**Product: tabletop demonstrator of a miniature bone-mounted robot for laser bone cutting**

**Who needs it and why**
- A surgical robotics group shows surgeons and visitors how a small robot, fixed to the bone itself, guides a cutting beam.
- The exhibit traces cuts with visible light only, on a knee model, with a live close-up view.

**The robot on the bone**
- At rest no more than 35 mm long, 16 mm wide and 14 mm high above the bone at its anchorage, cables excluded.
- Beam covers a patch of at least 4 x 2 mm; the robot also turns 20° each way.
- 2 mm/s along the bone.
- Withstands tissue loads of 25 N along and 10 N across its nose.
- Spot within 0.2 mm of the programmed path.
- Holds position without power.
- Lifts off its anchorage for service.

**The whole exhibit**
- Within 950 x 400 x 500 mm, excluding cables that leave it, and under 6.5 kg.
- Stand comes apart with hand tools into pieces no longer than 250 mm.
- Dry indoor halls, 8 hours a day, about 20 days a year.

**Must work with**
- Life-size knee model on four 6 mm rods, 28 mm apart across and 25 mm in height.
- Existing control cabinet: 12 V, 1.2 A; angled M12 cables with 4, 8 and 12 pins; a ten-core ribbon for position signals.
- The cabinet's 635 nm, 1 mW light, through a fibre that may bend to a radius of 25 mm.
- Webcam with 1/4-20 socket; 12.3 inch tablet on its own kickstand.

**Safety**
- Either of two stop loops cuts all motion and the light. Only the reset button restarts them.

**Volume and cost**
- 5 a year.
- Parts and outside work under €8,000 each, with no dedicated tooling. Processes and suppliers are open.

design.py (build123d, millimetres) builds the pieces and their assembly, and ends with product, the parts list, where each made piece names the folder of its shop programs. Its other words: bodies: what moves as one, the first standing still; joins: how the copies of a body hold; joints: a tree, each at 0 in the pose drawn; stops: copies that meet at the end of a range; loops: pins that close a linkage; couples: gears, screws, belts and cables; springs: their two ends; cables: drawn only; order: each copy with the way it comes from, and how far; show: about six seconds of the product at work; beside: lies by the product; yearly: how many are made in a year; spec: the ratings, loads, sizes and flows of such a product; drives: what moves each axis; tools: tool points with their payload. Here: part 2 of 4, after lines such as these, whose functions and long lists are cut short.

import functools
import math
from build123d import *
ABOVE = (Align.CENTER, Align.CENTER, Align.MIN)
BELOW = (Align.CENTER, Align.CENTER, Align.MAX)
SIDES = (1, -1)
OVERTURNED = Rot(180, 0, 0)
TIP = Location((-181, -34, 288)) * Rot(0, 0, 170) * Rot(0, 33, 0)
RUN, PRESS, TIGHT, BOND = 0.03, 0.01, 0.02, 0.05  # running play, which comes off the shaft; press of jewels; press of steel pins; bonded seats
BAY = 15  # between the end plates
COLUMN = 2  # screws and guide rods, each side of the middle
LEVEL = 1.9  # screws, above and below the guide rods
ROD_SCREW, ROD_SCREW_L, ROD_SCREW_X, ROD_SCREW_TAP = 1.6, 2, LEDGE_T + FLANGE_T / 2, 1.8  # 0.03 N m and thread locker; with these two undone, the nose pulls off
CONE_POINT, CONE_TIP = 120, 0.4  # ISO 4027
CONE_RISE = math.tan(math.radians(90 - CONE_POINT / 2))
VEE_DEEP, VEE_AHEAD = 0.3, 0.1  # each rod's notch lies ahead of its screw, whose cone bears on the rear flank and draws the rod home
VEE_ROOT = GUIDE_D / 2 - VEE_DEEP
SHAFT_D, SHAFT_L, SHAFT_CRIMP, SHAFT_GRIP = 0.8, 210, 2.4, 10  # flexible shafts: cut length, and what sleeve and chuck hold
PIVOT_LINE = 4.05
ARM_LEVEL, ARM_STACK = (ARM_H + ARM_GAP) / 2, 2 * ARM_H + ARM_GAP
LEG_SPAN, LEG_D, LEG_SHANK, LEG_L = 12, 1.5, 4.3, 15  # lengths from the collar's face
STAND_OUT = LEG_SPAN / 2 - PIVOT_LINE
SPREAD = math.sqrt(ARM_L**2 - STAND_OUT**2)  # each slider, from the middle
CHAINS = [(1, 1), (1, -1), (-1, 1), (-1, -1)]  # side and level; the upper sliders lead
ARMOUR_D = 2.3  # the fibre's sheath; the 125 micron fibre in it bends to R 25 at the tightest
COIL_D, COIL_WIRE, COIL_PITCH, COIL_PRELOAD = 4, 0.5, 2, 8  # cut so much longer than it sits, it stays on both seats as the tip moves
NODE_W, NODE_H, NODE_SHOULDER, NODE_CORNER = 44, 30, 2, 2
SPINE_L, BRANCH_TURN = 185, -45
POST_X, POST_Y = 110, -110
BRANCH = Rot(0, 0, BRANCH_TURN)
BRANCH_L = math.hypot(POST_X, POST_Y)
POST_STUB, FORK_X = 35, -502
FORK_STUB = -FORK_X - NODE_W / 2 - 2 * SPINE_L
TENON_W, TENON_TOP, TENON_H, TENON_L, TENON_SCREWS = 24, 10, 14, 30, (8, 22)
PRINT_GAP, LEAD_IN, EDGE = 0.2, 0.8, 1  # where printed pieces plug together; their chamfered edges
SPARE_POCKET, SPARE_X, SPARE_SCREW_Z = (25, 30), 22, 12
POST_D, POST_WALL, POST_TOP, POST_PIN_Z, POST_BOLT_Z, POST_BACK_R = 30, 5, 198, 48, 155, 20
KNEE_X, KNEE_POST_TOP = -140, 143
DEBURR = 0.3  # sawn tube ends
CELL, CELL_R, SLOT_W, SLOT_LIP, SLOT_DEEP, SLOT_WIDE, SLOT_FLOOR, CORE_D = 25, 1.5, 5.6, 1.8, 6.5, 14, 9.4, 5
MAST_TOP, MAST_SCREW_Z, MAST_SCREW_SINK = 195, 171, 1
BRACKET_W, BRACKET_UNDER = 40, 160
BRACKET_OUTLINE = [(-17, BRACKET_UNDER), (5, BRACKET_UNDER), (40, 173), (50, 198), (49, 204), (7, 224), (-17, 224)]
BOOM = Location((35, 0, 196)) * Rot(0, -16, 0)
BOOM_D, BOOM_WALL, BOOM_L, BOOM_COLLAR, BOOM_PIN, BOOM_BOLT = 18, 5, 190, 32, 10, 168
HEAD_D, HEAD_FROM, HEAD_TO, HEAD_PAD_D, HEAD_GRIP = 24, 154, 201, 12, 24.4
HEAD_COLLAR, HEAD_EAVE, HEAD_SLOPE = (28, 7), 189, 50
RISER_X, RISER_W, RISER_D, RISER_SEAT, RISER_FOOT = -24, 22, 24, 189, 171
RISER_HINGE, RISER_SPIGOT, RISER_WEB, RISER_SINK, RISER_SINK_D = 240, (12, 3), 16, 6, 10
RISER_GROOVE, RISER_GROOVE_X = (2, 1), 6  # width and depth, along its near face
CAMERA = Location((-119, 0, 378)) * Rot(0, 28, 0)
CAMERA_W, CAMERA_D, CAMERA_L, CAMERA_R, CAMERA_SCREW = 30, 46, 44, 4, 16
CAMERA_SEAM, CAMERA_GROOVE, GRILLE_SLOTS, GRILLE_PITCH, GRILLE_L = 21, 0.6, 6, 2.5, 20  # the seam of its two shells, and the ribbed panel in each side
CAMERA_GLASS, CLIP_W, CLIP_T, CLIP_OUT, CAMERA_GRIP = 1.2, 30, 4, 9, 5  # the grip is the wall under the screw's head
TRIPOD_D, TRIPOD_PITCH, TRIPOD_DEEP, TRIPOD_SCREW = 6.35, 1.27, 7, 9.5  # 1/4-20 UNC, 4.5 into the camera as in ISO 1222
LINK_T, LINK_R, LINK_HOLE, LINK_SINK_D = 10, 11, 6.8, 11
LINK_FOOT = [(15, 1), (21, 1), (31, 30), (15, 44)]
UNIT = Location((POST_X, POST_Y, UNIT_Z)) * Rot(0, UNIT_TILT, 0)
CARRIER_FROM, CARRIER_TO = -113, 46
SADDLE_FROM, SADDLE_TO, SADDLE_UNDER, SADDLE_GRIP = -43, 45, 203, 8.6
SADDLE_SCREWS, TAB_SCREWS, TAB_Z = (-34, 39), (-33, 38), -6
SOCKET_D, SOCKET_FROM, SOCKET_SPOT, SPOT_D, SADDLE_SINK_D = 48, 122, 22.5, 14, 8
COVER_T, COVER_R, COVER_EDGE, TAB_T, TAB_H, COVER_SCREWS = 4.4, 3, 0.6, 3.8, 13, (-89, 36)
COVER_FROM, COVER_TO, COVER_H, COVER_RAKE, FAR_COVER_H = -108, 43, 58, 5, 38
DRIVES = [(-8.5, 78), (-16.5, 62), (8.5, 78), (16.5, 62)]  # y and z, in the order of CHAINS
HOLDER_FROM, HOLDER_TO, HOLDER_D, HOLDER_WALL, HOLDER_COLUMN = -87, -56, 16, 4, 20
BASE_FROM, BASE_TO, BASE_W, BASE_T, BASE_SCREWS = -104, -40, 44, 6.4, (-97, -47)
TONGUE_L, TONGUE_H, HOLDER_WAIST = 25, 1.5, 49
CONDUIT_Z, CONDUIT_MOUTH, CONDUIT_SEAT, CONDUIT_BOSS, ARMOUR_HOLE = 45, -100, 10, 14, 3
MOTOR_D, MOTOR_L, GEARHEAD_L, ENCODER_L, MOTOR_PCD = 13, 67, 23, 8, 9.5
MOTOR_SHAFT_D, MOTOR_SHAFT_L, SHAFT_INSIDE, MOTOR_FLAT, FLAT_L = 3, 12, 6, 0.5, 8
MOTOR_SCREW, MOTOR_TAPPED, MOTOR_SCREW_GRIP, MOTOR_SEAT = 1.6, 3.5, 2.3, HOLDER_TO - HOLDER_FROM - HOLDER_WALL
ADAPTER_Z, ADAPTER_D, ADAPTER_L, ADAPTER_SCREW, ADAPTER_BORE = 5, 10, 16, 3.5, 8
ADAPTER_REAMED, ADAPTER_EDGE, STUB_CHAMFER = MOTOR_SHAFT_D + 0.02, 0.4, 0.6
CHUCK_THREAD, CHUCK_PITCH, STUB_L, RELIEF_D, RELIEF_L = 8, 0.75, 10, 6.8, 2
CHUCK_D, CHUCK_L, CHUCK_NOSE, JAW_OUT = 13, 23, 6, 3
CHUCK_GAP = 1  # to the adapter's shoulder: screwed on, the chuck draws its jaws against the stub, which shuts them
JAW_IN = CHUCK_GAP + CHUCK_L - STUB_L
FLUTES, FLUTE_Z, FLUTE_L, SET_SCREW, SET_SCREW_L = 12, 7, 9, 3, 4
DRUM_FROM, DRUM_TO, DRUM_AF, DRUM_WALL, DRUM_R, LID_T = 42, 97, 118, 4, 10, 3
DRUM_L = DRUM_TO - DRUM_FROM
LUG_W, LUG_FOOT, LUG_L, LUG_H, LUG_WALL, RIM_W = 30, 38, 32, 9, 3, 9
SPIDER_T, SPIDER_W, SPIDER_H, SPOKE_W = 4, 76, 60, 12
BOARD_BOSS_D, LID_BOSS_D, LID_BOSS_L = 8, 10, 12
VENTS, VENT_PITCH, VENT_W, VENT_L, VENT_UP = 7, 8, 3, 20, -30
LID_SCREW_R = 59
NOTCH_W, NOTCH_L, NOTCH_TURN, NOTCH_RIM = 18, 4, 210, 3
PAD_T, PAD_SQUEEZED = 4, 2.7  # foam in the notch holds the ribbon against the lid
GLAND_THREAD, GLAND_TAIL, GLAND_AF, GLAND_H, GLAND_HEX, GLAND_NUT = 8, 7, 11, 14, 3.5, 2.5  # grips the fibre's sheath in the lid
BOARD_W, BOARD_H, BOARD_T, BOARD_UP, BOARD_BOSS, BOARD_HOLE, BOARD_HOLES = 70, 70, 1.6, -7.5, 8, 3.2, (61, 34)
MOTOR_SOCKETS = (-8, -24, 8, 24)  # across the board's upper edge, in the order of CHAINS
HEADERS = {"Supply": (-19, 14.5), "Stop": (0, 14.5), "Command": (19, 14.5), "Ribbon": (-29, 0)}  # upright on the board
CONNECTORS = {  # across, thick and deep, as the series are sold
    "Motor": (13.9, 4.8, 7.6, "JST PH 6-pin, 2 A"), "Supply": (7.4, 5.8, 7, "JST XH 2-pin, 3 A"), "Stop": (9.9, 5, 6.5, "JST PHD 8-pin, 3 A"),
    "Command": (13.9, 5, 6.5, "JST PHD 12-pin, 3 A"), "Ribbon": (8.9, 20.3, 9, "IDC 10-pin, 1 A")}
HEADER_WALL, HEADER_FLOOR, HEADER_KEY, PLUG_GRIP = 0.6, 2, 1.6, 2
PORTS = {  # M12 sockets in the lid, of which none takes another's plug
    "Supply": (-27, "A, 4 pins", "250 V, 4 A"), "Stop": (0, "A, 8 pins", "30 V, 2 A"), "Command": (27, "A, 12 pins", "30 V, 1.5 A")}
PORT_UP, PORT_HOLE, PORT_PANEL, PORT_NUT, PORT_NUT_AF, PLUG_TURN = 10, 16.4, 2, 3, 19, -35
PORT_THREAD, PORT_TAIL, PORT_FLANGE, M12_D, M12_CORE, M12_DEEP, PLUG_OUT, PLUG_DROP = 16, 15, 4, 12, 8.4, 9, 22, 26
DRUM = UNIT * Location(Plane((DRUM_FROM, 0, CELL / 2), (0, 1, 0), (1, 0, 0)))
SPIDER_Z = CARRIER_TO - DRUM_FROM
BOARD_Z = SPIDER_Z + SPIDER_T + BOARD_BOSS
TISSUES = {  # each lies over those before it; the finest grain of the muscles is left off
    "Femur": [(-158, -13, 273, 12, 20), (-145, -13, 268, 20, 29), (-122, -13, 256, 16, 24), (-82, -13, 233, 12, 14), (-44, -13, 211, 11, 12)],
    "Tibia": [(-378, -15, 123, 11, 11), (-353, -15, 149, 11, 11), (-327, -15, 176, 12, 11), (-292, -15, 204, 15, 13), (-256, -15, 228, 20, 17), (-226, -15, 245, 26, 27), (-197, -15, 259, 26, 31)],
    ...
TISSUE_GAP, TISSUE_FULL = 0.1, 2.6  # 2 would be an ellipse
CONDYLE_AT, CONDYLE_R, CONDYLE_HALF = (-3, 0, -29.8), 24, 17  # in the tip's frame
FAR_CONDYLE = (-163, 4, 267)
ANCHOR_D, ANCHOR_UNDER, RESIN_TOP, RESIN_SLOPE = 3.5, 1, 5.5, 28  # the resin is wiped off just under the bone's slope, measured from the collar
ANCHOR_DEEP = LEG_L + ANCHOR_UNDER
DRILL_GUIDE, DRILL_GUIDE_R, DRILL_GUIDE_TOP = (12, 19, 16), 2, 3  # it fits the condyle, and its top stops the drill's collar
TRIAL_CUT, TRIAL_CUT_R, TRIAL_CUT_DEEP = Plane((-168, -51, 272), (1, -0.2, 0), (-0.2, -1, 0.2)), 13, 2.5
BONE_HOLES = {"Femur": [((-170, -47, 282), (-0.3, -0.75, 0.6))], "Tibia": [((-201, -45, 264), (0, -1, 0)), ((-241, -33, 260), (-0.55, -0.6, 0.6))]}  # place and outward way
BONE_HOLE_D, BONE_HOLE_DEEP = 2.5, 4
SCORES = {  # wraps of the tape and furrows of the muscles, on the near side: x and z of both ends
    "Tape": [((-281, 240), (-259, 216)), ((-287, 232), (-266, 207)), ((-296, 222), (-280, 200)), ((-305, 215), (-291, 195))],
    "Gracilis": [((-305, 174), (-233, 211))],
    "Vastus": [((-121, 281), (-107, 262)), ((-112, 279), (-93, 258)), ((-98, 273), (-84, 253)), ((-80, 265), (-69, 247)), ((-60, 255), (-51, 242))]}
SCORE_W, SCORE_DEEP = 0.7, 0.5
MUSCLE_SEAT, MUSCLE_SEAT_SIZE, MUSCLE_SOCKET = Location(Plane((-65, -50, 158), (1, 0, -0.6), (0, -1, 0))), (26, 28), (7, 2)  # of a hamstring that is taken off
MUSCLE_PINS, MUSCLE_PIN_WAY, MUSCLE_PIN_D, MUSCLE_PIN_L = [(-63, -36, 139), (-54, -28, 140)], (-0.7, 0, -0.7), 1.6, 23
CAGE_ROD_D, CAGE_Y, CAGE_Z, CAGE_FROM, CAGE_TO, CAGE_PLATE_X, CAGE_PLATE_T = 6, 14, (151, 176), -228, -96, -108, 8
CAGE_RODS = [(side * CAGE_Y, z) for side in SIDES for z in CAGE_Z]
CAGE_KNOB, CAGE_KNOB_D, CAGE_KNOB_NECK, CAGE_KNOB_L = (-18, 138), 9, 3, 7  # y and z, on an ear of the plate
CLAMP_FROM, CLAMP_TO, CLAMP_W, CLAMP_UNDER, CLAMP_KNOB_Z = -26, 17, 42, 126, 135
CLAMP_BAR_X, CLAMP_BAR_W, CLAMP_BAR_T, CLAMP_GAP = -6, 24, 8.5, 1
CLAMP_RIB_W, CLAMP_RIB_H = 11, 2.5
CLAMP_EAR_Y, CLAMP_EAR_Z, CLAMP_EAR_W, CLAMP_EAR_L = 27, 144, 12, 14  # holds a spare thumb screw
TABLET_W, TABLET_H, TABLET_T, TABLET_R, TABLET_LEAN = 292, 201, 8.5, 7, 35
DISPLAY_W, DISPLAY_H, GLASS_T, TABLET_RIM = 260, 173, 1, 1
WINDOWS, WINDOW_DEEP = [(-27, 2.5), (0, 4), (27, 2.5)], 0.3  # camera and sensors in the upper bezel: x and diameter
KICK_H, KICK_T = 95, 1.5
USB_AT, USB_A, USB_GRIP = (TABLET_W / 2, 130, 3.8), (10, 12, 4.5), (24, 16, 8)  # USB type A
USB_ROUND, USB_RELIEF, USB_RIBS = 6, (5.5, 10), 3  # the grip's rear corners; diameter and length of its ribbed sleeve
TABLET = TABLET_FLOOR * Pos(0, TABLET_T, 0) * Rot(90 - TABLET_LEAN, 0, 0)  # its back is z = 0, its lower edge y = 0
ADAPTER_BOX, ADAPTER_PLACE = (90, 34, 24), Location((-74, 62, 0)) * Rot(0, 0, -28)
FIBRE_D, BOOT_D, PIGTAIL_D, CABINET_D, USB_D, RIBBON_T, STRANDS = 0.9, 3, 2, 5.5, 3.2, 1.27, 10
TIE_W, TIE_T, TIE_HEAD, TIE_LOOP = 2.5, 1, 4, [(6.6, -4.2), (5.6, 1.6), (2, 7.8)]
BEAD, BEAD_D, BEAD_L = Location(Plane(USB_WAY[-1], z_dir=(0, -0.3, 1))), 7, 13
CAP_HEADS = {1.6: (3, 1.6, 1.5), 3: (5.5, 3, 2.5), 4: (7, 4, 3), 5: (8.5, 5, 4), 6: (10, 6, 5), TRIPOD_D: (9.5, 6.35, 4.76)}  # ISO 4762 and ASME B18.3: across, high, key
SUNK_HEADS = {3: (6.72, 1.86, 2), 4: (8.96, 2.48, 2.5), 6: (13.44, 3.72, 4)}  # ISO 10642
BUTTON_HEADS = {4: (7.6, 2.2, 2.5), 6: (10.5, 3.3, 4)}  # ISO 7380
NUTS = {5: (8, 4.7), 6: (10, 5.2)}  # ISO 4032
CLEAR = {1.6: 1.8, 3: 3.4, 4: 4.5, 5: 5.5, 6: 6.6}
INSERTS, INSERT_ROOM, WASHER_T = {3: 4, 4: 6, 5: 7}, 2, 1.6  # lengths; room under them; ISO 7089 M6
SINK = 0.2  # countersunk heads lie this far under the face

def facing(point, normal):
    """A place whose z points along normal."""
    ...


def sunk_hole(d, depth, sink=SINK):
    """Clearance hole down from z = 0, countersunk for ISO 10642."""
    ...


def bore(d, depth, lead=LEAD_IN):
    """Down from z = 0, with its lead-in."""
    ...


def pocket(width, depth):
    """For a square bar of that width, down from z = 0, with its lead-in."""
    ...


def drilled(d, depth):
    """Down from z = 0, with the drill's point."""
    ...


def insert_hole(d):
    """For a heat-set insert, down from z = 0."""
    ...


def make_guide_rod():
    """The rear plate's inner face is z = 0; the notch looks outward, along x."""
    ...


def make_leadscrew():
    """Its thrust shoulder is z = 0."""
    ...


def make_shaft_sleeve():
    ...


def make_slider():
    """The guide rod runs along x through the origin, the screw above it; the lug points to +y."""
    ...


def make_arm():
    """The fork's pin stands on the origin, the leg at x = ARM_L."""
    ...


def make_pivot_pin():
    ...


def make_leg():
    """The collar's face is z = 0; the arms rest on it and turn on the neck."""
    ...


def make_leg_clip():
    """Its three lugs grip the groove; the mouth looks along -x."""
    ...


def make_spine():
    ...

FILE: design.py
# ======== Mast and camera ========


def make_mast_bracket():
    """Drawn in place on the mast's axis."""
    with BuildPart() as bracket:
        with BuildSketch(Plane.XZ):
            Polygon(*BRACKET_OUTLINE, align=None)
        extrude(amount=BRACKET_W / 2, both=True)
        chamfer(bracket.edges(), EDGE)
        with Locations(BOOM * Pos(0, 0, BOOM_PIN)):
            Cylinder(HEAD_D / 2, BOOM_COLLAR - BOOM_PIN, align=ABOVE)
        with Locations(BOOM * Pos(0, 0, BOOM_COLLAR)):
            add(bore(BOOM_D + 2 * PRINT_GAP, BOOM_COLLAR), mode=Mode.SUBTRACT)
        with Locations(Pos(0, 0, BRACKET_UNDER) * OVERTURNED):
            add(pocket(CELL, MAST_TOP - BRACKET_UNDER), mode=Mode.SUBTRACT)
        with Locations(facing((0, -BRACKET_W / 2, MAST_SCREW_Z), (0, -1, 0))):
            add(sunk_hole(4, BRACKET_W / 2, MAST_SCREW_SINK), mode=Mode.SUBTRACT)
        with Locations(BOOM * facing((0, BRACKET_W / 2, BOOM_PIN), (0, 1, 0))):
            Cylinder(CLEAR[4] / 2, BRACKET_W / 2, align=BELOW, mode=Mode.SUBTRACT)
    return bracket.part


def make_boom():
    with BuildPart() as boom:
        Cylinder(BOOM_D / 2, BOOM_L, align=ABOVE)
        chamfer(boom.edges().filter_by(GeomType.CIRCLE), DEBURR)
        Hole(BOOM_D / 2 - BOOM_WALL)
        with Locations(facing((0, 0, BOOM_BOLT), (0, 1, 0))):
            Cylinder(CLEAR[5] / 2, 2 * BOOM_D, mode=Mode.SUBTRACT)
        with Locations(facing((0, 0, BOOM_PIN), (0, 1, 0))):
            Cylinder(4 / 2, BOOM_D, align=ABOVE, mode=Mode.SUBTRACT)  # tapped M4
    return boom.part


def make_mast_head():
    """In the boom's frame."""
    with BuildPart() as head:
        with Locations((0, 0, HEAD_FROM)):
            Cylinder(HEAD_D / 2, HEAD_TO - HEAD_FROM, align=ABOVE)
            Cylinder(HEAD_COLLAR[0] / 2, HEAD_COLLAR[1], align=ABOVE)
        chamfer(head.edges().filter_by(GeomType.CIRCLE), EDGE / 2)
        split(bisect_by=Plane(Pos(HEAD_D / 2, 0, HEAD_EAVE) * Rot(0, HEAD_SLOPE, 0)), keep=Keep.BOTTOM)
        with BuildSketch(Plane.XY.offset(RISER_FOOT)):
            with Locations((RISER_X, 0)):
                RectangleRounded(RISER_W, RISER_D, 2)
            with Locations((RISER_X / 2, 0)):
                Rectangle(-RISER_X, RISER_WEB)
        extrude(amount=RISER_SEAT - RISER_FOOT)
        with Locations(facing((0, 0, BOOM_BOLT), (0, 1, 0))):
            Cylinder(HEAD_PAD_D / 2, HEAD_GRIP)
            Cylinder(CLEAR[5] / 2, 2 * HEAD_D, mode=Mode.SUBTRACT)
        with Locations(Pos(0, 0, HEAD_FROM) * OVERTURNED):
            add(bore(BOOM_D + 2 * PRINT_GAP, BOOM_L - HEAD_FROM, 0.5), mode=Mode.SUBTRACT)
        with Locations((RISER_X, 0, RISER_SEAT)):
            add(pocket(*RISER_SPIGOT), mode=Mode.SUBTRACT)
        with Locations(facing((RISER_X, 0, RISER_FOOT), (0, 0, -1))):
            CounterBoreHole(CLEAR[5] / 2, RISER_SINK_D / 2, RISER_SINK, RISER_SEAT - RISER_FOOT)
    return head.part


def make_riser():
    # Stands on z = 0
    hinge = RISER_HINGE - RISER_SEAT
    with BuildPart() as riser:
        with BuildSketch(Plane.XZ):
            Rectangle(RISER_W, hinge, align=(Align.CENTER, Align.MIN))
            with Locations((0, hinge)):
                Circle(RISER_W / 2)
        extrude(amount=RISER_D / 2, both=True)
        chamfer(riser.faces().filter_by(Plane.XZ).edges(), EDGE)
        with Locations((RISER_GROOVE_X, (RISER_GROOVE[1] - RISER_D) / 2)):
            Box(*RISER_GROOVE, hinge + RISER_W, align=ABOVE, mode=Mode.SUBTRACT)
        Box(RISER_SPIGOT[0], RISER_SPIGOT[0], RISER_SPIGOT[1], align=BELOW)
        with Locations(facing((0, 0, -RISER_SPIGOT[1]), (0, 0, -1)), facing((0, RISER_D / 2, hinge), (0, 1, 0))):
            add(insert_hole(5), mode=Mode.SUBTRACT)
    return riser.part


LINK_HINGE = (CAMERA.inverse() * BOOM * Pos(RISER_X, 0, RISER_HINGE)).position


def make_camera_link():
    # In the camera's frame
    x, z = LINK_HINGE.X, LINK_HINGE.Z
    with BuildPart() as link:
        with BuildSketch(Plane.XZ.offset(RISER_D / 2)):
            Polygon(*LINK_FOOT, align=None)
        extrude(amount=-RISER_D - LINK_T)
        with BuildSketch(Plane.XZ.offset(-RISER_D / 2)):
            Polygon(*LINK_FOOT[:2], (x + LINK_R, z - 3), (x - LINK_R, z + 3), LINK_FOOT[3], align=None)
            with Locations((x, z)):
                Circle(LINK_R + 0.5)
                Circle(CLEAR[5] / 2, mode=Mode.SUBTRACT)
        extrude(amount=-LINK_T)
        with Locations(facing((CAMERA_W / 2 + CAMERA_GRIP, 0, CAMERA_SCREW), (1, 0, 0))):
            Cylinder(LINK_HOLE / 2, CAMERA_GRIP, align=BELOW, mode=Mode.SUBTRACT)
            Cylinder(LINK_SINK_D / 2, CAMERA_W, align=ABOVE, mode=Mode.SUBTRACT)
    return link.part


def camera_face(gap):
    with BuildSketch(mode=Mode.PRIVATE) as face, Locations((-CLIP_T / 2, 0)):
        RectangleRounded(CAMERA_W - CLIP_T - 3 - gap, CAMERA_D - 3 - gap, 3)
    return face.sketch


def make_camera():
    """Looks along -z."""
    with BuildPart() as camera:
        with BuildSketch():
            RectangleRounded(CAMERA_W, CAMERA_D, CAMERA_R)
        extrude(amount=CAMERA_L)
        fillet(camera.faces().sort_by(Axis.Z)[-1].edges(), 3)
        with BuildSketch(Plane.XY.offset(CAMERA_SEAM)):
            RectangleRounded(CAMERA_W, CAMERA_D, CAMERA_R)
            offset(amount=-CAMERA_GROOVE, mode=Mode.SUBTRACT)
        extrude(amount=CAMERA_GROOVE, mode=Mode.SUBTRACT)
        with BuildSketch(*[Plane.XZ.offset(side * CAMERA_D / 2) for side in SIDES]), Locations((0, CAMERA_SEAM / 2)), GridLocations(0, GRILLE_PITCH, 1, GRILLE_SLOTS):
            SlotOverall(GRILLE_L, GRILLE_PITCH / 2)
        extrude(amount=CAMERA_GROOVE, both=True, mode=Mode.SUBTRACT)
        extrude(camera_face(0), amount=CAMERA_GLASS, mode=Mode.SUBTRACT)
        with Locations((CAMERA_W / 2 - CLIP_T / 2, 0, 0)):
            Box(CLIP_T, CLIP_W, CLIP_OUT, align=BELOW)  # lip of its folded monitor clip
        with Locations(facing((CAMERA_W / 2, 0, CAMERA_SCREW), (1, 0, 0))):
            Cylinder(TRIPOD_D / 2, TRIPOD_DEEP, align=BELOW, mode=Mode.SUBTRACT)
    return camera.part


def make_camera_lens():
    with BuildPart() as lens:
        extrude(camera_face(0.1), amount=CAMERA_GLASS)
    return lens.part


# ======== Motor unit ========

ON_POST = UNIT.inverse() * Pos(POST_X, POST_Y, 0)  # the post's frame, seen from the unit


def make_saddle():
    with BuildPart() as saddle:
        with Locations(((SADDLE_FROM + SADDLE_TO) / 2, 0, 0)):
            Box(SADDLE_TO - SADDLE_FROM, 2 * CELL, 2 * CELL, align=BELOW)
        split(bisect_by=Plane(ON_POST * Pos(0, 0, SADDLE_UNDER)))
        with Locations(ON_POST * Pos(0, 0, SOCKET_FROM)):
            Cylinder(SOCKET_D / 2, SADDLE_UNDER - SOCKET_FROM, align=ABOVE)
            Cylinder(POST_D / 2 + PRINT_GAP, POST_TOP - SOCKET_FROM, align=ABOVE, mode=Mode.SUBTRACT)
        mouth = saddle.faces().sort_by(Axis.Z)[0]
        chamfer(mouth.edges(), EDGE)
        with Locations(*[ON_POST * facing((side * SOCKET_SPOT, 0, POST_BOLT_Z), (side, 0, 0)) for side in SIDES]):
            Cylinder(SPOT_D / 2, SOCKET_D / 2, align=ABOVE, mode=Mode.SUBTRACT)
            Cylinder(CLEAR[6] / 2, SOCKET_SPOT, align=BELOW, mode=Mode.SUBTRACT)
        with Locations(*[(x, side * CELL / 2, -SADDLE_GRIP) for x in SADDLE_SCREWS for side in SIDES]):
            Cylinder(CLEAR[4] / 2, SADDLE_GRIP, align=ABOVE, mode=Mode.SUBTRACT)
            Cylinder(SADDLE_SINK_D / 2, CELL, align=BELOW, mode=Mode.SUBTRACT)
        with Locations(*[facing((x, -CELL, TAB_Z), (0, -1, 0)) for x in TAB_SCREWS]):
            add(insert_hole(4), mode=Mode.SUBTRACT)
    return saddle.part


def make_near_cover():
    """Lies on its inner face; x and y are the unit's x and z."""
    with BuildPart() as cover:
        with BuildSketch() as outline:
            Polygon((COVER_FROM, 0), (COVER_TO, 0), (COVER_TO, COVER_H), (COVER_FROM - COVER_RAKE, COVER_H), align=None)
            fillet(outline.vertices(), COVER_R)
        extrude(amount=COVER_T)
        chamfer(cover.faces().sort_by(Axis.Z)[-1].edges(), COVER_EDGE)
        with BuildSketch(), Locations(((SADDLE_FROM + SADDLE_TO) / 2, (COVER_R - TAB_H) / 2)):
            RectangleRounded(SADDLE_TO - SADDLE_FROM, TAB_H + COVER_R, 2)
        extrude(amount=TAB_T)
        with Locations(*[(x, CELL / 2, COVER_T) for x in COVER_SCREWS], *[(x, TAB_Z, TAB_T) for x in TAB_SCREWS]):
            add(sunk_hole(4, COVER_T), mode=Mode.SUBTRACT)
    return cover.part


def make_far_cover():
    """Lies on its inner face; x and y are the unit's -x and z."""
    with BuildPart() as cover:
        with BuildSketch():
            with Locations((-(CARRIER_FROM + COVER_TO) / 2, FAR_COVER_H / 2)):
                RectangleRounded(COVER_TO - CARRIER_FROM, FAR_COVER_H, COVER_R)
        extrude(amount=COVER_T)
        chamfer(cover.faces().sort_by(Axis.Z)[-1].edges(), COVER_EDGE)
        with Locations(*[(-x, CELL / 2, COVER_T) for x in COVER_SCREWS]):
            add(sunk_hole(4, COVER_T), mode=Mode.SUBTRACT)
    return cover.part


def drive_frame(y, z):
    """On the gearhead's face; z points to the chuck, -y outward."""
    return Pos(HOLDER_FROM + HOLDER_WALL, y, z) * Rot(0, -90, 0) * Rot(0, 0, 180 * (y > 0))


def make_motor_holder():
    with BuildPart() as holder:
        with BuildSketch(Plane.XY.offset(CELL)), Locations(((BASE_FROM + BASE_TO) / 2, 0)):
            RectangleRounded(BASE_TO - BASE_FROM, BASE_W, 4)
        extrude(amount=BASE_T)
        with Locations(*[((HOLDER_FROM + HOLDER_TO) / 2, side * CELL / 2, CELL) for side in SIDES]):
            Box(TONGUE_L, SLOT_W - 2 * PRINT_GAP, TONGUE_H, align=BELOW)  # tongues in the slots
        with BuildSketch(Plane.YZ.offset(HOLDER_FROM)):
            half = [(HOLDER_COLUMN / 2, CELL), (HOLDER_COLUMN / 2, HOLDER_WAIST), DRIVES[3], DRIVES[2]]
            Polygon(*half, *[(-y, z) for y, z in reversed(half)], align=None)
            with Locations(*DRIVES):
                Circle(HOLDER_D / 2)
        extrude(amount=HOLDER_TO - HOLDER_FROM)
        with BuildSketch(Plane.YZ.offset(CONDUIT_MOUTH)):
            with Locations((0, CONDUIT_Z)):
                Rectangle(CONDUIT_BOSS, CONDUIT_Z - CELL, align=(Align.CENTER, Align.MAX))
                Circle(CONDUIT_BOSS / 2)
        extrude(amount=HOLDER_FROM - CONDUIT_MOUTH)
        with Locations(facing((CONDUIT_MOUTH, 0, CONDUIT_Z), (-1, 0, 0))):
            CounterBoreHole(ARMOUR_HOLE / 2, COIL_D / 2 + PRINT_GAP, CONDUIT_SEAT, HOLDER_TO - CONDUIT_MOUTH)
        with Locations(*[drive_frame(*d) for d in DRIVES]):
            with Locations(Pos(0, 0, -MOTOR_SEAT) * OVERTURNED):
                add(bore(MOTOR_D + 0.3, MOTOR_SEAT, 0.4), mode=Mode.SUBTRACT)
            Cylinder(MOTOR_SHAFT_D / 2 + 0.5, HOLDER_WALL, align=ABOVE, mode=Mode.SUBTRACT)
            with Locations(*[(side * MOTOR_PCD / 2, 0, HOLDER_WALL) for side in SIDES]):
                CounterBoreHole(CLEAR[MOTOR_SCREW] / 2, CAP_HEADS[MOTOR_SCREW][0] / 2 + PRINT_GAP, HOLDER_WALL - MOTOR_SCREW_GRIP, HOLDER_WALL)
        with Locations(*[(x, side * CELL / 2, CELL + BASE_T) for x in BASE_SCREWS for side in SIDES]):
            Hole(CLEAR[4] / 2, BASE_T)
    return holder.part


def motor_can(length):
    with BuildPart(mode=Mode.PRIVATE) as can:
        Cylinder(MOTOR_D / 2, length, align=BELOW)
        chamfer(can.edges().filter_by(GeomType.CIRCLE), 0.25)
    return can.part


def make_gearhead():
    with BuildPart() as gearhead:
        add(motor_can(GEARHEAD_L))
        Cylinder(MOTOR_SHAFT_D / 2 + 0.02, SHAFT_INSIDE + 0.05, align=BELOW, mode=Mode.SUBTRACT)
        with GridLocations(MOTOR_PCD, 0, 2, 1):
            Cylinder(MOTOR_SCREW / 2, MOTOR_TAPPED, align=BELOW, mode=Mode.SUBTRACT)
    return gearhead.part


def make_motor():
    return motor_can(MOTOR_L - GEARHEAD_L - ENCODER_L)


def make_encoder():
    return motor_can(ENCODER_L)


def make_motor_shaft():
    with BuildPart() as shaft:
        with Locations((0, 0, MOTOR_SHAFT_L)):
            Cylinder(MOTOR_SHAFT_D / 2, MOTOR_SHAFT_L + SHAFT_INSIDE, align=BELOW)
        chamfer(shaft.faces().sort_by(Axis.Z)[-1].edges(), 0.3)
        with Locations((0, -MOTOR_SHAFT_D / 2, MOTOR_SHAFT_L)):
            Box(MOTOR_SHAFT_D, 2 * MOTOR_FLAT, FLAT_L, align=BELOW, mode=Mode.SUBTRACT)
    return shaft.part


def make_chuck_adapter():
    with BuildPart() as adapter:
        Cylinder(ADAPTER_D / 2, ADAPTER_L, align=ABOVE)
        chamfer(adapter.edges().filter_by(GeomType.CIRCLE), ADAPTER_EDGE)
        Cylinder(RELIEF_D / 2, ADAPTER_L + RELIEF_L, align=ABOVE)
        with Locations((0, 0, ADAPTER_L + RELIEF_L)):
            Cylinder(CHUCK_THREAD / 2, STUB_L - RELIEF_L, align=ABOVE)  # M8 x 0.75, the chuck's thread
        chamfer(adapter.faces().sort_by(Axis.Z)[-1].edges(), STUB_CHAMFER)
        Cylinder(ADAPTER_REAMED / 2, ADAPTER_BORE, align=ABOVE, mode=Mode.SUBTRACT)
        chamfer(adapter.faces().sort_by(Axis.Z)[0].inner_wires()[0].edges(), 0.3)
        with Locations(facing((0, 0, ADAPTER_SCREW), (0, -1, 0))):
            Cylinder(SET_SCREW / 2, ADAPTER_D, align=ABOVE, mode=Mode.SUBTRACT)  # tapped
    return adapter.part


def make_chuck():
    with BuildPart() as chuck:
        with BuildSketch(Plane.XZ):
            Polygon((0, 0), (CHUCK_D / 2 - 1.2, 0), (CHUCK_D / 2, 2), (CHUCK_D / 2, CHUCK_L / 2), (CHUCK_D / 2 - 1.2, CHUCK_L - 5), (CHUCK_NOSE / 2 + 0.5, CHUCK_L), (0, CHUCK_L), align=None)
        revolve(axis=Axis.Z)
        with Locations((0, 0, FLUTE_Z)), PolarLocations(CHUCK_D / 2 + 0.5, FLUTES):
            Cylinder(1, FLUTE_L, mode=Mode.SUBTRACT)  # finger flutes
        Cylinder(CHUCK_THREAD / 2, STUB_L + CHUCK_GAP, align=ABOVE, mode=Mode.SUBTRACT)
        with Locations((0, 0, CHUCK_L)):
            Cylinder(CHUCK_NOSE / 2, JAW_IN, align=BELOW, mode=Mode.SUBTRACT)
    return chuck.part


def make_chuck_jaws():
    with BuildPart() as jaws:
        Cylinder(CHUCK_NOSE / 2 - 0.02, JAW_IN, align=BELOW)
        Cone(CHUCK_NOSE / 2 - 0.02, 1.4, JAW_OUT, align=ABOVE)
        Hole(SHAFT_D / 2 - PRESS)  # as shut on the shaft
        with Locations((0, 0, -JAW_IN / 2)), PolarLocations(CHUCK_NOSE / 2, 3):
            Box(CHUCK_NOSE, 0.6, JAW_IN, align=ABOVE, mode=Mode.SUBTRACT)
    return jaws.part


def drum_outline(inset):
    with BuildSketch(mode=Mode.PRIVATE) as outline:
        RegularPolygon(DRUM_AF / 2 - inset, 6, major_radius=False)
        fillet(outline.vertices(), max(DRUM_R - inset, 2))
    return outline.sketch


def board_holes():
    return [(sx * BOARD_HOLES[0] / 2, BOARD_UP + sy * BOARD_HOLES[1] / 2) for sx in SIDES for sy in SIDES]


def make_drum():
    """Its open front is z = 0; y is up."""
    with BuildPart() as drum:
        extrude(drum_outline(0), amount=DRUM_L)
        with BuildSketch() as lugs:
            with PolarLocations(DRUM_AF / 2, 6, start_angle=30):
                Polygon((0, -LUG_FOOT / 2), (LUG_H, -LUG_W / 2), (LUG_H, LUG_W / 2), (0, LUG_FOOT / 2), align=None)
            fillet([v for v in lugs.vertices() if math.hypot(v.X, v.Y) > DRUM_AF / 2 + LUG_H], 2)
        extrude(amount=LUG_L)
        extrude(drum_outline(RIM_W), amount=LUG_WALL, mode=Mode.SUBTRACT)
        extrude(drum_outline(DRUM_WALL).moved(Pos(0, 0, LUG_WALL)), amount=DRUM_L, mode=Mode.SUBTRACT)
        with BuildSketch(Plane.XY.offset(LUG_WALL)), PolarLocations(DRUM_AF / 2, 6, start_angle=30):
            Rectangle(2 * (LUG_H - LUG_WALL), LUG_W - 2 * LUG_WALL)  # the lugs are hollow
        extrude(amount=LUG_L - 2 * LUG_WALL, mode=Mode.SUBTRACT)
        with BuildSketch(Plane.XY.offset(SPIDER_Z)):
            Rectangle(SPIDER_W, SPIDER_H)
            with PolarLocations(0, 3):
                Rectangle(2 * DRUM_AF, SPOKE_W)
            add(drum_outline(DRUM_WALL / 2), mode=Mode.INTERSECT)
        extrude(amount=SPIDER_T)
        with BuildSketch(Plane.XY.offset(SPIDER_Z + SPIDER_T)), Locations(*board_holes()):
            Circle(BOARD_BOSS_D / 2)
        extrude(amount=BOARD_BOSS)
        with BuildSketch(Plane.XY.offset(DRUM_L)), PolarLocations(LID_SCREW_R, 6):
            Circle(LID_BOSS_D / 2)
        extrude(amount=-LID_BOSS_L)
        with Locations((0, 0, DRUM_L)), PolarLocations(LID_SCREW_R, 6):
            add(insert_hole(3), mode=Mode.SUBTRACT)
        with Locations(*[(x, y, BOARD_Z) for x, y in board_holes()]):
            add(insert_hole(3), mode=Mode.SUBTRACT)
        with Locations(*[(side * CELL / 2, 0, SPIDER_Z + SPIDER_T) for side in SIDES]):
            Cylinder(CLEAR[6] / 2, SPIDER_T, align=BELOW, mode=Mode.SUBTRACT)
        with Locations(Rot(0, 0, -NOTCH_TURN) * Pos(DRUM_AF / 2, 0, DRUM_L)):
            Box(2 * NOTCH_RIM, NOTCH_W + 2 * NOTCH_RIM, NOTCH_L + NOTCH_RIM, align=BELOW)
            Box(4 * DRUM_WALL, NOTCH_W, NOTCH_L, align=BELOW, mode=Mode.SUBTRACT)
    return drum.part


def make_drum_lid():
    with BuildPart() as lid:
        extrude(drum_outline(0), amount=LID_T)
        chamfer(lid.faces().sort_by(Axis.Z)[-1].edges(), EDGE)
        with Locations((0, 0, LID_T)), PolarLocations(LID_SCREW_R, 6):
            add(sunk_hole(3, LID_T), mode=Mode.SUBTRACT)
        with Locations(*[(x, PORT_UP) for x, *_ in PORTS.values()]):
            Hole(PORT_HOLE / 2)
        with Locations((0, CONDUIT_Z - CELL / 2)):
            Hole(GLAND_THREAD / 2 + PRINT_GAP)
        with BuildSketch(), Locations((0, VENT_UP)), GridLocations(VENT_PITCH, 0, VENTS, 1):
            SlotOverall(VENT_L, VENT_W, rotation=90)
        extrude(amount=LID_T, mode=Mode.SUBTRACT)
    return lid.part


def make_driver_board():
    with BuildPart() as board:
        with BuildSketch():
            Rectangle(BOARD_W, BOARD_H)
            with GridLocations(*BOARD_HOLES, 2, 2):
                Circle(BOARD_HOLE / 2, mode=Mode.SUBTRACT)
        extrude(amount=BOARD_T)
    return board.part


def plug_nose(name, tight):
    """What enters a board socket, down from its mouth at z = 0, with the rib that keys it."""
    across, thick, deep, _ = CONNECTORS[name]
    with BuildPart(mode=Mode.PRIVATE) as nose:
        Box(across - 2 * HEADER_WALL + tight, thick - 2 * HEADER_WALL + tight, deep - HEADER_FLOOR, align=BELOW)
        with Locations((0, thick / 4) if across > thick else (across / 4, 0)):
            Box(*((HEADER_KEY, thick / 2) if across > thick else (across / 2, HEADER_KEY)), deep - HEADER_FLOOR, align=BELOW)
    return nose.part


@functools.cache
def make_board_socket(name):
    with BuildPart() as socket:
        Box(*CONNECTORS[name][:3], align=BELOW)
        add(plug_nose(name, 0), mode=Mode.SUBTRACT)
    return socket.part


@functools.cache
def make_lead_plug(name):
    with BuildPart() as plug:
        Box(*CONNECTORS[name][:2], PLUG_GRIP, align=ABOVE)
        chamfer(plug.faces().sort_by(Axis.Z)[-1].edges(), 0.3)
        add(plug_nose(name, 0.02))
    return plug.part


def make_socket_shell():
    """M12 panel socket, IEC 61076-2-101; the panel's front is z = 0."""
    with BuildPart() as shell:
        Cylinder(PORT_THREAD / 2, PORT_TAIL, align=BELOW)
        Cylinder(PORT_THREAD / 2 + 2, PORT_FLANGE, align=ABOVE)
        chamfer(shell.faces().sort_by(Axis.Z)[-1].edges(), 0.4)
        Hole(M12_D / 2)
    return shell.part


def make_socket_insert():
    with BuildPart() as insert:
        with Locations((0, 0, -PORT_TAIL)):
            Cylinder(M12_D / 2 - 0.03, PORT_TAIL + PORT_FLANGE - M12_DEEP, align=ABOVE)
            Cylinder(M12_CORE / 2, PORT_TAIL + PORT_FLANGE - 0.5, align=ABOVE)
        with Locations((0, M12_CORE / 2, PORT_FLANGE)):
            Box(0.9, 0.7, M12_DEEP, align=BELOW, mode=Mode.SUBTRACT)  # keyway; the contacts and codings are left out
    return insert.part


def make_socket_nut():
    with BuildPart() as nut:
        with BuildSketch(Plane.XY.offset(-PORT_PANEL)):
            RegularPolygon(PORT_NUT_AF / 2, 6, major_radius=False)
            Circle(PORT_THREAD / 2 + 0.04, mode=Mode.SUBTRACT)
        extrude(amount=-PORT_NUT)
    return nut.part


def make_cable_plug():
    """Angled M12 plug; the cable leaves toward -y."""
    with BuildPart() as plug:
        with Locations((0, 0, PORT_FLANGE)):
            Cylinder(M12_D / 2, M12_DEEP - 0.5, align=BELOW)
            Cylinder(M12_CORE / 2 + 0.05, M12_DEEP, align=BELOW, mode=Mode.SUBTRACT)
            Cylinder(7.25, 9, align=ABOVE)  # coupling ring
            Cylinder(M12_D / 2, PLUG_OUT + 2, align=ABOVE)
        fillet(plug.faces().sort_by(Axis.Z)[-1].edges(), 3)
        with Locations(facing((0, 0, PLUG_OUT), (0, -1, 0))):
            Cone(5.5, 4, PLUG_DROP, align=ABOVE)
    return plug.part


def make_fibre_gland():
    """As tightened on the sheath; the lid's outer face is z = 0."""
    with BuildPart() as gland:
        Cylinder(GLAND_AF / 2 - 0.5, GLAND_H, align=ABOVE)
        fillet(gland.faces().sort_by(Axis.Z)[-1].edges(), 2.5)
        with BuildSketch(Plane.XY, Plane.XY.offset(GLAND_H / 2 - 1)):
            RegularPolygon(GLAND_AF / 2, 6, major_radius=False)
        extrude(amount=GLAND_HEX)
        Cylinder(GLAND_THREAD / 2, GLAND_TAIL, align=BELOW)
        Hole(ARMOUR_D / 2)
    return gland.part


def make_gland_nut():
    with BuildPart() as nut:
        with BuildSketch():
            RegularPolygon(GLAND_AF / 2, 6, major_radius=False)
            Circle(GLAND_THREAD / 2, mode=Mode.SUBTRACT)
        extrude(amount=-GLAND_NUT)
    return nut.part


def make_ribbon_pad():
    """As squeezed."""
    with BuildPart() as pad:
        Box(DRUM_WALL, NOTCH_W - 2 * PRINT_GAP, PAD_SQUEEZED, align=ABOVE)
    return pad.part


# ======== Knee holder ========


def make_rod_clamp():
    """On the knee post's axis, at its true height."""
    top = CAGE_Z[0] - CLAMP_GAP / 2
    with BuildPart() as clamp:
        with BuildSketch(Plane.XY.offset(CLAMP_UNDER)), Locations(((CLAMP_FROM + CLAMP_TO) / 2, 0)):
            RectangleRounded(CLAMP_TO - CLAMP_FROM, CLAMP_W, 2)
        extrude(amount=top - CLAMP_UNDER)
        with BuildSketch(Plane.YZ.offset(CLAMP_TO)), Locations((CLAMP_EAR_Y - CLAMP_EAR_W / 4, CLAMP_EAR_Z)):
            RectangleRounded(1.5 * CLAMP_EAR_W, CLAMP_EAR_W, 2)
        extrude(amount=-CLAMP_EAR_L)
        with Locations(facing((CLAMP_TO, CLAMP_EAR_Y, CLAMP_EAR_Z), (1, 0, 0))):
            Hole(CLEAR[4] / 2, CLAMP_EAR_L)
            add(insert_hole(4), mode=Mode.SUBTRACT)
        with Locations(Pos(0, 0, CLAMP_UNDER) * OVERTURNED):
            add(pocket(CELL, KNEE_POST_TOP - CLAMP_UNDER), mode=Mode.SUBTRACT)
        with Locations(*[facing((0, side * CAGE_Y, CAGE_Z[0]), (1, 0, 0)) for side in SIDES]):
            Cylinder(CAGE_ROD_D / 2, 4 * CELL, mode=Mode.SUBTRACT)
        with Locations(facing((CLAMP_BAR_X, 0, KNEE_POST_TOP), (0, 0, -1))):
            add(sunk_hole(4, top - KNEE_POST_TOP), mode=Mode.SUBTRACT)
        with Locations(facing((0, 0, CLAMP_KNOB_Z), (1, 0, 0))):
            Cylinder(CLEAR[4] / 2, CLAMP_TO, align=ABOVE, mode=Mode.SUBTRACT)
    return clamp.part

def make_clamp_bar():
    """The rods' axes lie in z = 0."""
    with BuildPart() as clamp:
        with BuildSketch(Plane.XY.offset(CLAMP_GAP / 2)):
            RectangleRounded(CLAMP_BAR_W, CLAMP_W, 2)
        extrude(amount=CLAMP_BAR_T - CLAMP_RIB_H)
        with BuildSketch(Plane.XY.offset(CLAMP_GAP / 2)):
            Rectangle(CLAMP_RIB_W, CLAMP_W)
        extrude(amount=CLAMP_BAR_T)
        with Locations(*[facing((0, side * CAGE_Y, 0), (1, 0, 0)) for side in SIDES]):
            Cylinder(CAGE_ROD_D / 2, CLAMP_BAR_W, mode=Mode.SUBTRACT)
        Hole(CLEAR[4] / 2)
        with Locations((0, 0, CLAMP_GAP / 2 + CLAMP_BAR_T)):
            add(insert_hole(4), mode=Mode.SUBTRACT)
    return clamp.part


# ======== Knee model, drawn in place ========


def even(rows, count):
    """Rows at even steps, on a smooth curve through the given ones."""
    steps = [math.dist(a[:3], b[:3]) for a, b in zip(rows, rows[1:])]
    rates = [[(v - u) / h for u, v in zip(a, b)] for a, b, h in zip(rows, rows[1:], steps)]
    slopes = [rates[0], *([(p + q) / 2 for p, q in zip(a, b)] for a, b in zip(rates, rates[1:])), rates[-1]]
    out = []
    for i in range(count):
        s, k = i * sum(steps) / (count - 1), 0
        while k < len(steps) - 1 and s > steps[k]:
            s, k = s - steps[k], k + 1
        t, h = s / steps[k], steps[k]
        out.append([(1 + 2 * t) * (1 - t) ** 2 * a + t * (1 - t) ** 2 * h * p + t * t * (3 - 2 * t) * b + t * t * (t - 1) * h * q for a, b, p, q in zip(rows[k], rows[k + 1], slopes[k], slopes[k + 1])])
    return out


@functools.cache
def bundle(name, grow=0.0):
    """A bone, ligament or muscle, lofted through full ovals that stand square to its run."""
    rows, sections = even(TISSUES[name], 2 * len(TISSUES[name]) - 1), []
    oval = [[math.copysign(abs(v) ** (2 / TISSUE_FULL), v) for v in (math.cos(t), math.sin(t))] for t in (math.radians(15 + 30 * n) for n in range(12))]
    for k, (x, y, z, high, wide) in enumerate(rows):
        before, after = rows[max(k - 1, 0)], rows[min(k + 1, len(rows) - 1)]
        run = Vector(after[0] - before[0], 0, after[2] - before[2]).normalized()
        plane = Plane(Vector(x, y, z) + run * grow * ((k == len(rows) - 1) - (k == 0)), (0, 1, 0), run)
        points = [plane.from_local_coords((u * (wide + grow), v * (high + grow))) for u, v in oval]
        sections.append(Wire([Edge.make_spline(points, periodic=True, parameters=list(range(13)))]))
    return Solid.make_loft(sections)


@functools.cache
def condyles(grow=0.0):
    with BuildPart(mode=Mode.PRIVATE) as condyle:
        with BuildSketch():
            Ellipse(CONDYLE_R + grow, CONDYLE_HALF + grow)
            split(bisect_by=Plane.YZ)
        revolve(axis=Axis.Y)
    return [place * condyle.part for place in (TIP * Pos(CONDYLE_AT) * Rot(0, 90, 0), Pos(FAR_CONDYLE))]


def bone_holes(name):
    return [facing(*hole) * Solid.make_cylinder(BONE_HOLE_D / 2, 2 * BONE_HOLE_DEEP, Plane.XY.offset(-BONE_HOLE_DEEP)) for hole in BONE_HOLES[name]]


def scores(name):
    """Thin slots from the near side to the tissue's middle, less its core."""
    with BuildPart(mode=Mode.PRIVATE) as tool:
        with BuildSketch(Plane.XZ.offset(-max(row[1] for row in TISSUES[name]))):
            for (x0, z0), (x1, z1) in SCORES[name]:
                with Locations(((x0 + x1) / 2, (z0 + z1) / 2)):
                    Rectangle(math.hypot(x1 - x0, z1 - z0), SCORE_W, rotation=math.degrees(math.atan2(z1 - z0, x1 - x0)))
        extrude(amount=2 * max(row[4] for row in TISSUES[name]))
        add(bundle(name, -SCORE_DEEP), mode=Mode.SUBTRACT)
    return tool.part


def make_femur():
    with BuildPart() as femur:
        add(bundle("Femur"))
        add(condyles())
        with Locations(*LEGS):
            add(drilled(ANCHOR_D, ANCHOR_DEEP), mode=Mode.SUBTRACT)
        with BuildSketch(TRIAL_CUT) as trial_cut:
            RegularPolygon(TRIAL_CUT_R, 3)
            fillet(trial_cut.vertices(), 2)
        extrude(amount=TRIAL_CUT_DEEP, both=True, mode=Mode.SUBTRACT)
        add(bone_holes("Femur"), mode=Mode.SUBTRACT)
    return femur.part


def make_drill_guide():
    """In the tip's frame, as it sits on the condyle."""
    with BuildPart() as guide:
        with BuildSketch(Plane.XY.offset(DRILL_GUIDE_TOP)):
            RectangleRounded(*DRILL_GUIDE[:2], DRILL_GUIDE_R)
        extrude(amount=-DRILL_GUIDE[2])
        add(TIP.inverse() * condyles()[0], mode=Mode.SUBTRACT)
        with Locations(*[(0, side * LEG_SPAN / 2, DRILL_GUIDE_TOP) for side in SIDES]):
            add(bore(ANCHOR_D + PRINT_GAP, DRILL_GUIDE[2], DEBURR), mode=Mode.SUBTRACT)
    return guide.part


def make_tissue(name):
    """Its loft, less what lies under it."""
    names = list(TISSUES)
    under = [*condyles(TISSUE_GAP), *(bundle(other, TISSUE_GAP) for other in names[:names.index(name)]), *(Pos(0, *spot) * make_cage_rod() for spot in CAGE_RODS), make_cage_plate()]
    room = bundle(name).bounding_box(optimal=False)
    with BuildPart() as tissue:
        add(bundle(name))
        if name in SCORES:
            add(scores(name), mode=Mode.SUBTRACT)
        for other in under:
            if room.overlaps(other.bounding_box(optimal=False)):
                add(other, mode=Mode.SUBTRACT)
        add(tissue.solids().sort_by(SortBy.VOLUME)[-1], mode=Mode.REPLACE)
    return tissue.part


def make_tibia():
    with BuildPart() as tibia:
        add(make_tissue("Tibia"))
        add(bone_holes("Tibia"), mode=Mode.SUBTRACT)
    return tibia.part


def make_muscle_pin():
    with BuildPart() as pin:
        Cylinder(MUSCLE_PIN_D / 2, MUSCLE_PIN_L, align=ABOVE)
    return pin.part


def make_hamstring():
    with BuildPart() as muscle:
        add(make_tissue("Hamstring"))
        with Locations(MUSCLE_SEAT):
            Box(*MUSCLE_SEAT_SIZE, MUSCLE_SOCKET[0], align=ABOVE, mode=Mode.SUBTRACT)
            Hole(MUSCLE_SOCKET[0] / 2, MUSCLE_SOCKET[1])
        with Locations(*[facing(root, MUSCLE_PIN_WAY) for root in MUSCLE_PINS]):
            add(make_muscle_pin(), mode=Mode.SUBTRACT)
    return muscle.part


def make_cage_rod():
    """One of the four on which the model is sold."""
    with BuildPart() as rod:
        with BuildSketch(Plane.YZ.offset(CAGE_FROM)):
            Circle(CAGE_ROD_D / 2)
        extrude(amount=CAGE_TO - CAGE_FROM)
    return rod.part


def make_cage_plate():
    with BuildPart() as plate:
        with BuildSketch(Plane.YZ.offset(CAGE_PLATE_X)):
            with Locations((0, sum(CAGE_Z) / 2)):
                RectangleRounded(2 * (CAGE_Y + CAGE_ROD_D), CAGE_Z[1] - CAGE_Z[0] + 2 * CAGE_ROD_D, 3)
            with Locations(CAGE_KNOB):
                Circle(CAGE_KNOB_D)
            with Locations(*CAGE_RODS):
                Circle(CAGE_ROD_D / 2, mode=Mode.SUBTRACT)
        extrude(amount=CAGE_PLATE_T)
        with Locations(facing((CAGE_PLATE_X + CAGE_PLATE_T, *CAGE_KNOB), (1, 0, 0))):  # its locking knob is drawn in one with it
            Cylinder(CAGE_KNOB_D / 4, CAGE_KNOB_NECK, align=ABOVE)
            with Locations((0, 0, CAGE_KNOB_NECK)):
                Cylinder(CAGE_KNOB_D / 2, CAGE_KNOB_L, align=ABOVE)
    return plate.part


# ======== Tablet ========


def make_tablet_case():
    lean = math.radians(TABLET_LEAN)
    with BuildPart() as case:
        with BuildSketch(), Locations((0, TABLET_H / 2)):
            RectangleRounded(TABLET_W, TABLET_H, TABLET_R)
        extrude(amount=TABLET_T)
        with BuildSketch(Plane.XY.offset(TABLET_T)), Locations((0, TABLET_H / 2)):
            RectangleRounded(TABLET_W - 2 * TABLET_RIM, TABLET_H - 2 * TABLET_RIM, TABLET_R - TABLET_RIM)
        extrude(amount=-GLASS_T, mode=Mode.SUBTRACT)
        with Locations(USB_AT):
            Box(2 * USB_A[0], USB_A[1] - 0.04, USB_A[2], mode=Mode.SUBTRACT)
        stride = 2 * KICK_H * math.sin(lean)  # the kickstand is as long as the case below its hinge
        heel, toe = [(reach * math.sin(lean), -reach * math.cos(lean)) for reach in (stride - KICK_T, stride)]
        with BuildSketch(Plane.YZ):
            Polygon(heel, toe, (KICK_H, 0.5), (KICK_H - KICK_T, 0.5), align=None)
        extrude(amount=TABLET_W / 2 - TABLET_R, both=True)
    return case.part


def make_tablet_bezel():
    with BuildPart() as bezel:
        with BuildSketch():
            RectangleRounded(TABLET_W - 2 * TABLET_RIM - 0.1, TABLET_H - 2 * TABLET_RIM - 0.1, TABLET_R - TABLET_RIM)
            Rectangle(DISPLAY_W, DISPLAY_H, mode=Mode.SUBTRACT)
        extrude(amount=-GLASS_T)
        for x, d in WINDOWS:
            with Locations((x, (TABLET_H + DISPLAY_H) / 4)):
                Hole(d / 2, WINDOW_DEEP)
    return bezel.part


def make_tablet_display():
    with BuildPart() as display:
        Box(DISPLAY_W, DISPLAY_H, GLASS_T, align=BELOW)
    return display.part


def make_usb_plug():
    with BuildPart() as plug:
        Box(*USB_GRIP, align=(Align.MIN, Align.CENTER, Align.CENTER))
        fillet(plug.edges().filter_by(Axis.Z).group_by(Axis.X)[-1], USB_ROUND)
        fillet([edge for face in plug.faces().filter_by(Plane.XY) for edge in face.edges()], 1.5)
        with Locations(facing((USB_GRIP[0], 0, 0), (1, 0, 0))):
            Cylinder(USB_RELIEF[0] / 2 - 0.7, USB_RELIEF[1], align=ABOVE)
            with Locations(*[(0, 0, (k + 1) * USB_RELIEF[1] / USB_RIBS) for k in range(USB_RIBS)]):
                Cylinder(USB_RELIEF[0] / 2, 0.6 * USB_RELIEF[1] / USB_RIBS, align=BELOW)
        Box(*USB_A, align=(Align.MAX, Align.CENTER, Align.CENTER))
    return plug.part


def make_ferrite_bead():
    with BuildPart() as bead:
        Cylinder(BEAD_D / 2, BEAD_L)
        fillet(bead.edges().filter_by(GeomType.CIRCLE), 1)
        Hole(USB_D / 2)
    return bead.part


def make_cable_tie():
    """As drawn tight round the three cabinet cables and the ribbon, and cut off."""
    with BuildPart() as tie:
        with BuildSketch(mode=Mode.PRIVATE) as inside:
            Polygon(*TIE_LOOP, *[(-x, y) for x, y in reversed(TIE_LOOP)], align=None)
        with BuildSketch():
            add(inside.sketch)
            offset(amount=TIE_T)
            add(inside.sketch, mode=Mode.SUBTRACT)
        extrude(amount=TIE_W / 2, both=True)
        with Locations((0, TIE_LOOP[0][1] - TIE_HEAD / 2)):
            Box(TIE_HEAD, TIE_HEAD, TIE_HEAD)
    return tie.part


def make_mains_adapter():
    with BuildPart() as adapter:
        with BuildSketch():
            RectangleRounded(*ADAPTER_BOX[:2], 10)
        extrude(amount=ADAPTER_BOX[2])
        fillet(adapter.faces().sort_by(Axis.Z)[-1].edges(), 7)
    return adapter.part


# ======== Standard parts ========


def key_socket(key, top, deep):
    with BuildPart(mode=Mode.PRIVATE) as socket:
        with BuildSketch(Plane.XY.offset(top)):
            RegularPolygon(key / 2, 6, major_radius=False)
        extrude(amount=-deep)
    return socket.part


@functools.cache
def make_cap_screw(d, length):
    across, high, key = CAP_HEADS[d]
    with BuildPart() as screw:
        Cylinder(across / 2, high, align=ABOVE)
        Cylinder(d / 2, length, align=BELOW)
        ends = screw.faces().sort_by(Axis.Z)
        chamfer(ends[0].edges() + ends[-1].edges(), d / 10)
        add(key_socket(key, high, 0.55 * high), mode=Mode.SUBTRACT)
    return screw.part


@functools.cache
def make_sunk_screw(d, length):
    across, high, key = SUNK_HEADS[d]
    with BuildPart() as screw:
        Cone(d / 2, across / 2, high, align=BELOW)
        Cylinder(d / 2, length, align=BELOW)
        chamfer(screw.faces().sort_by(Axis.Z)[0].edges(), d / 10)
        add(key_socket(key, 0, 0.7 * high), mode=Mode.SUBTRACT)
    return screw.part


@functools.cache
def make_button_screw(d, length):
    across, high, key = BUTTON_HEADS[d]
    with BuildPart() as screw:
        Cylinder(across / 2, high, align=ABOVE)
        fillet(screw.faces().sort_by(Axis.Z)[-1].edges(), 0.85 * high)
        Cylinder(d / 2, length, align=BELOW)
        chamfer(screw.faces().sort_by(Axis.Z)[0].edges(), d / 10)
        add(key_socket(key, high, 0.6 * high), mode=Mode.SUBTRACT)
    return screw.part


def make_set_screw(d, length):
    with BuildPart() as screw:
        Cylinder(d / 2, length, align=BELOW)
        chamfer(screw.faces().sort_by(Axis.Z)[0].edges(), 0.12 * d)
        add(key_socket(d / 2, 0, 0.4 * d), mode=Mode.SUBTRACT)
    return screw.part


CONE_L = (ROD_SCREW - CONE_TIP) / 2 * CONE_RISE


def make_rod_screw():
    with BuildPart() as screw:
        Cylinder(ROD_SCREW / 2, ROD_SCREW_L - CONE_L, align=BELOW)
        with Locations((0, 0, -ROD_SCREW_L)):
            Cone(CONE_TIP / 2, ROD_SCREW / 2, CONE_L, align=ABOVE)
        add(key_socket(0.7, 0, 0.7), mode=Mode.SUBTRACT)
    return screw.part


def make_nut(d):
    with BuildPart() as nut:
        with BuildSketch():
            RegularPolygon(NUTS[d][0] / 2, 6, major_radius=False)
            Circle(d / 2, mode=Mode.SUBTRACT)
        extrude(amount=NUTS[d][1])
    return nut.part


def make_washer():
    with BuildPart() as washer:
        Cylinder(6, WASHER_T, align=ABOVE)
        Hole(3.2)
    return washer.part


@functools.cache
def make_insert(d):
    with BuildPart() as insert:
        Cylinder((d + 1) / 2, INSERTS[d], align=BELOW)
        Hole(d / 2)
    return insert.part


def make_slot_nut():
    """Its shoulders bear under the slot's lips at z = 0; the slot runs along x."""
    half = [(2.4, 0.8), (2.4, 0), (4, 0), (4, -2.4), (2.7, -3.7)]
    with BuildPart() as nut:
        with BuildSketch(Plane.YZ.offset(-4)):
            Polygon(*half, *[(-y, z) for y, z in reversed(half)], align=None)
        extrude(amount=11.5)
        with Locations((5.9, 0, -3.5)):
            Sphere(1)  # sprung ball
        Hole(2)
    return nut.part


def make_thumb_screw():
    with BuildPart() as screw:
        with Locations((0, 0, 9.5)):
            Cylinder(8, 3.5, align=BELOW)
        chamfer(screw.edges().filter_by(GeomType.CIRCLE), 0.4)
        with Locations((0, 0, 7.75)), PolarLocations(8, 24):
            Box(0.6, 0.6, 3.5, rotation=(0, 0, 45), mode=Mode.SUBTRACT)  # knurl
        Cylinder(4, 7, align=ABOVE)
        Cylinder(2, 10, align=BELOW)
    return screw.part


# ======== Places ========

ALONG = Rot(0, 90, 0)  # lays a piece's z along +x
OUT = Pos(0, 0, -SINK)  # from a face to its countersunk head
POST_NODE = BRANCH * Pos(BRANCH_L, 0)
SPINES = [Pos(-NODE_W / 2 - k * SPINE_L, 0) for k in range(2)]
FORK = Pos(FORK_X, 0) * Rot(0, 0, 180)
TENONS = [POST_NODE * Pos(-POST_STUB, 0), *SPINES, FORK * Pos(-FORK_STUB, 0) * Rot(0, 0, 180)]
TENON_HOLES = [joint * facing((-x, 0, 0), (0, 0, -1)) for joint in TENONS for x in TENON_SCREWS]
SPARE_HOLE = FORK * facing((-SPARE_X, NODE_W / 2, SPARE_SCREW_Z), (0, 1, 0))
POST_BOLT = [Pos(POST_X, POST_Y, POST_BOLT_Z) * facing((side * SOCKET_SPOT, 0, 0), (side, 0, 0)) for side in (-1, 1)]
HEAD_BOLT = [BOOM * facing((0, side * HEAD_GRIP / 2, BOOM_BOLT), (0, side, 0)) for side in (-1, 1)]
RISER = BOOM * Pos(RISER_X, 0, RISER_SEAT)
RISER_HOLES = [RISER * facing((0, 0, -RISER_SPIGOT[1]), (0, 0, -1)), RISER * facing((0, RISER_D / 2, RISER_HINGE - RISER_SEAT), (0, 1, 0))]
MOTORS = [UNIT * drive_frame(*d) for d in DRIVES]
TAB_HOLES = [UNIT * facing((x, -CELL, TAB_Z), (0, -1, 0)) for x in TAB_SCREWS]
LID_HOLES = [DRUM * Rot(0, 0, turn) * Pos(LID_SCREW_R, 0, DRUM_L) for turn in range(0, 360, 60)]
DRUM_SEATS = [DRUM * Pos(side * CELL / 2, 0, SPIDER_Z + SPIDER_T) for side in SIDES]
BOARD = DRUM * Pos(0, BOARD_UP, BOARD_Z)
MOTOR_MOUTHS = [BOARD * Pos(x, BOARD_H / 2, BOARD_T + CONNECTORS["Motor"][1] / 2) * Rot(90, 0, 0) * Rot(0, 180, 0) for x in MOTOR_SOCKETS]
MOUTHS = {name: BOARD * Pos(*spot, BOARD_T + CONNECTORS[name][2]) for name, spot in HEADERS.items()}
BOARD_SEATS = [DRUM * Pos(x, y, BOARD_Z) for x, y in board_holes()]
SOCKETS = {name: DRUM * Pos(x, PORT_UP, DRUM_L + LID_T) for name, (x, *_) in PORTS.items()}
GLAND = DRUM * Pos(0, CONDUIT_Z - CELL / 2, DRUM_L + LID_T)
NOTCH = DRUM * Rot(0, 0, -NOTCH_TURN) * Pos(DRUM_AF / 2, 0, DRUM_L)
PLUGS = {name: place * Rot(0, 0, PLUG_TURN) for name, place in SOCKETS.items()}
CLAMP_BAR = Pos(KNEE_X + CLAMP_BAR_X, 0, CAGE_Z[0])
CLAMP_EAR = facing((KNEE_X + CLAMP_TO, CLAMP_EAR_Y, CLAMP_EAR_Z), (1, 0, 0))
CLAMP_HOLE = CLAMP_BAR * Pos(0, 0, CLAMP_GAP / 2 + CLAMP_BAR_T)
USB = TABLET * Pos(USB_AT)


def slot(point, normal, along=(1, 0, 0)):
    """On a profile's face, over a slot."""
    return Location(Plane(point, along, normal))


BASE_SLOTS = [UNIT * slot((x, side * CELL / 2, CELL), (0, 0, 1)) for x in BASE_SCREWS for side in SIDES]
SADDLE_SLOTS = [UNIT * slot((x, side * CELL / 2, 0), (0, 0, -1), (-1, 0, 0)) for x in SADDLE_SCREWS for side in SIDES]
COVER_SLOTS = [UNIT * slot((x, side * CELL, CELL / 2), (0, side, 0), (-1, 0, 0)) for side in (-1, 1) for x in COVER_SCREWS]
MAST_SLOT = slot((0, -CELL / 2, MAST_SCREW_Z), (0, -1, 0), (0, 0, 1))
KNOB_SLOT = slot((KNEE_X + CELL / 2, 0, CLAMP_KNOB_Z), (1, 0, 0), (0, 0, -1))

SCREWS = [TIP * Pos(0, side * COLUMN, level * LEVEL) for side, level in CHAINS]
SLIDERS = [TIP * Pos(level * SPREAD, side * COLUMN, 0) * Location(Plane((0, 0, 0), (side * level, 0, 0), (0, 0, level))) for side, level in CHAINS]
ARMS = [TIP * Pos(level * SPREAD, side * PIVOT_LINE, level * ARM_LEVEL) * Rot(0, 0, math.degrees(math.atan2(side * STAND_OUT, -level * SPREAD))) * Rot(90 * (1 - level), 0, 0) for side, level in CHAINS]
ROD_SCREWS = [TIP * facing((-BAY / 2 - ROD_SCREW_X, side * (COLUMN + VEE_ROOT + (VEE_AHEAD + CONE_TIP / 2) * CONE_RISE + ROD_SCREW_L), 0), (0, side, 0)) for side in SIDES]
LEGS = [TIP * Pos(0, side * LEG_SPAN / 2, -ARM_STACK / 2) * Rot(0, 0, 90 * (1 - side)) for side in SIDES]


if __name__ == "__main__":
    screw, slider, arm, pin, sleeve = make_leadscrew(), make_slider(), make_arm(), make_pivot_pin(), make_shaft_sleeve()
    rod, leg, clip, spine, slot_nut, washer = make_guide_rod(), make_leg(), make_leg_clip(), make_spine(), make_slot_nut(), make_washer()
    gearhead, motor, encoder, shaft = make_gearhead(), make_motor(), make_encoder(), make_motor_shaft()
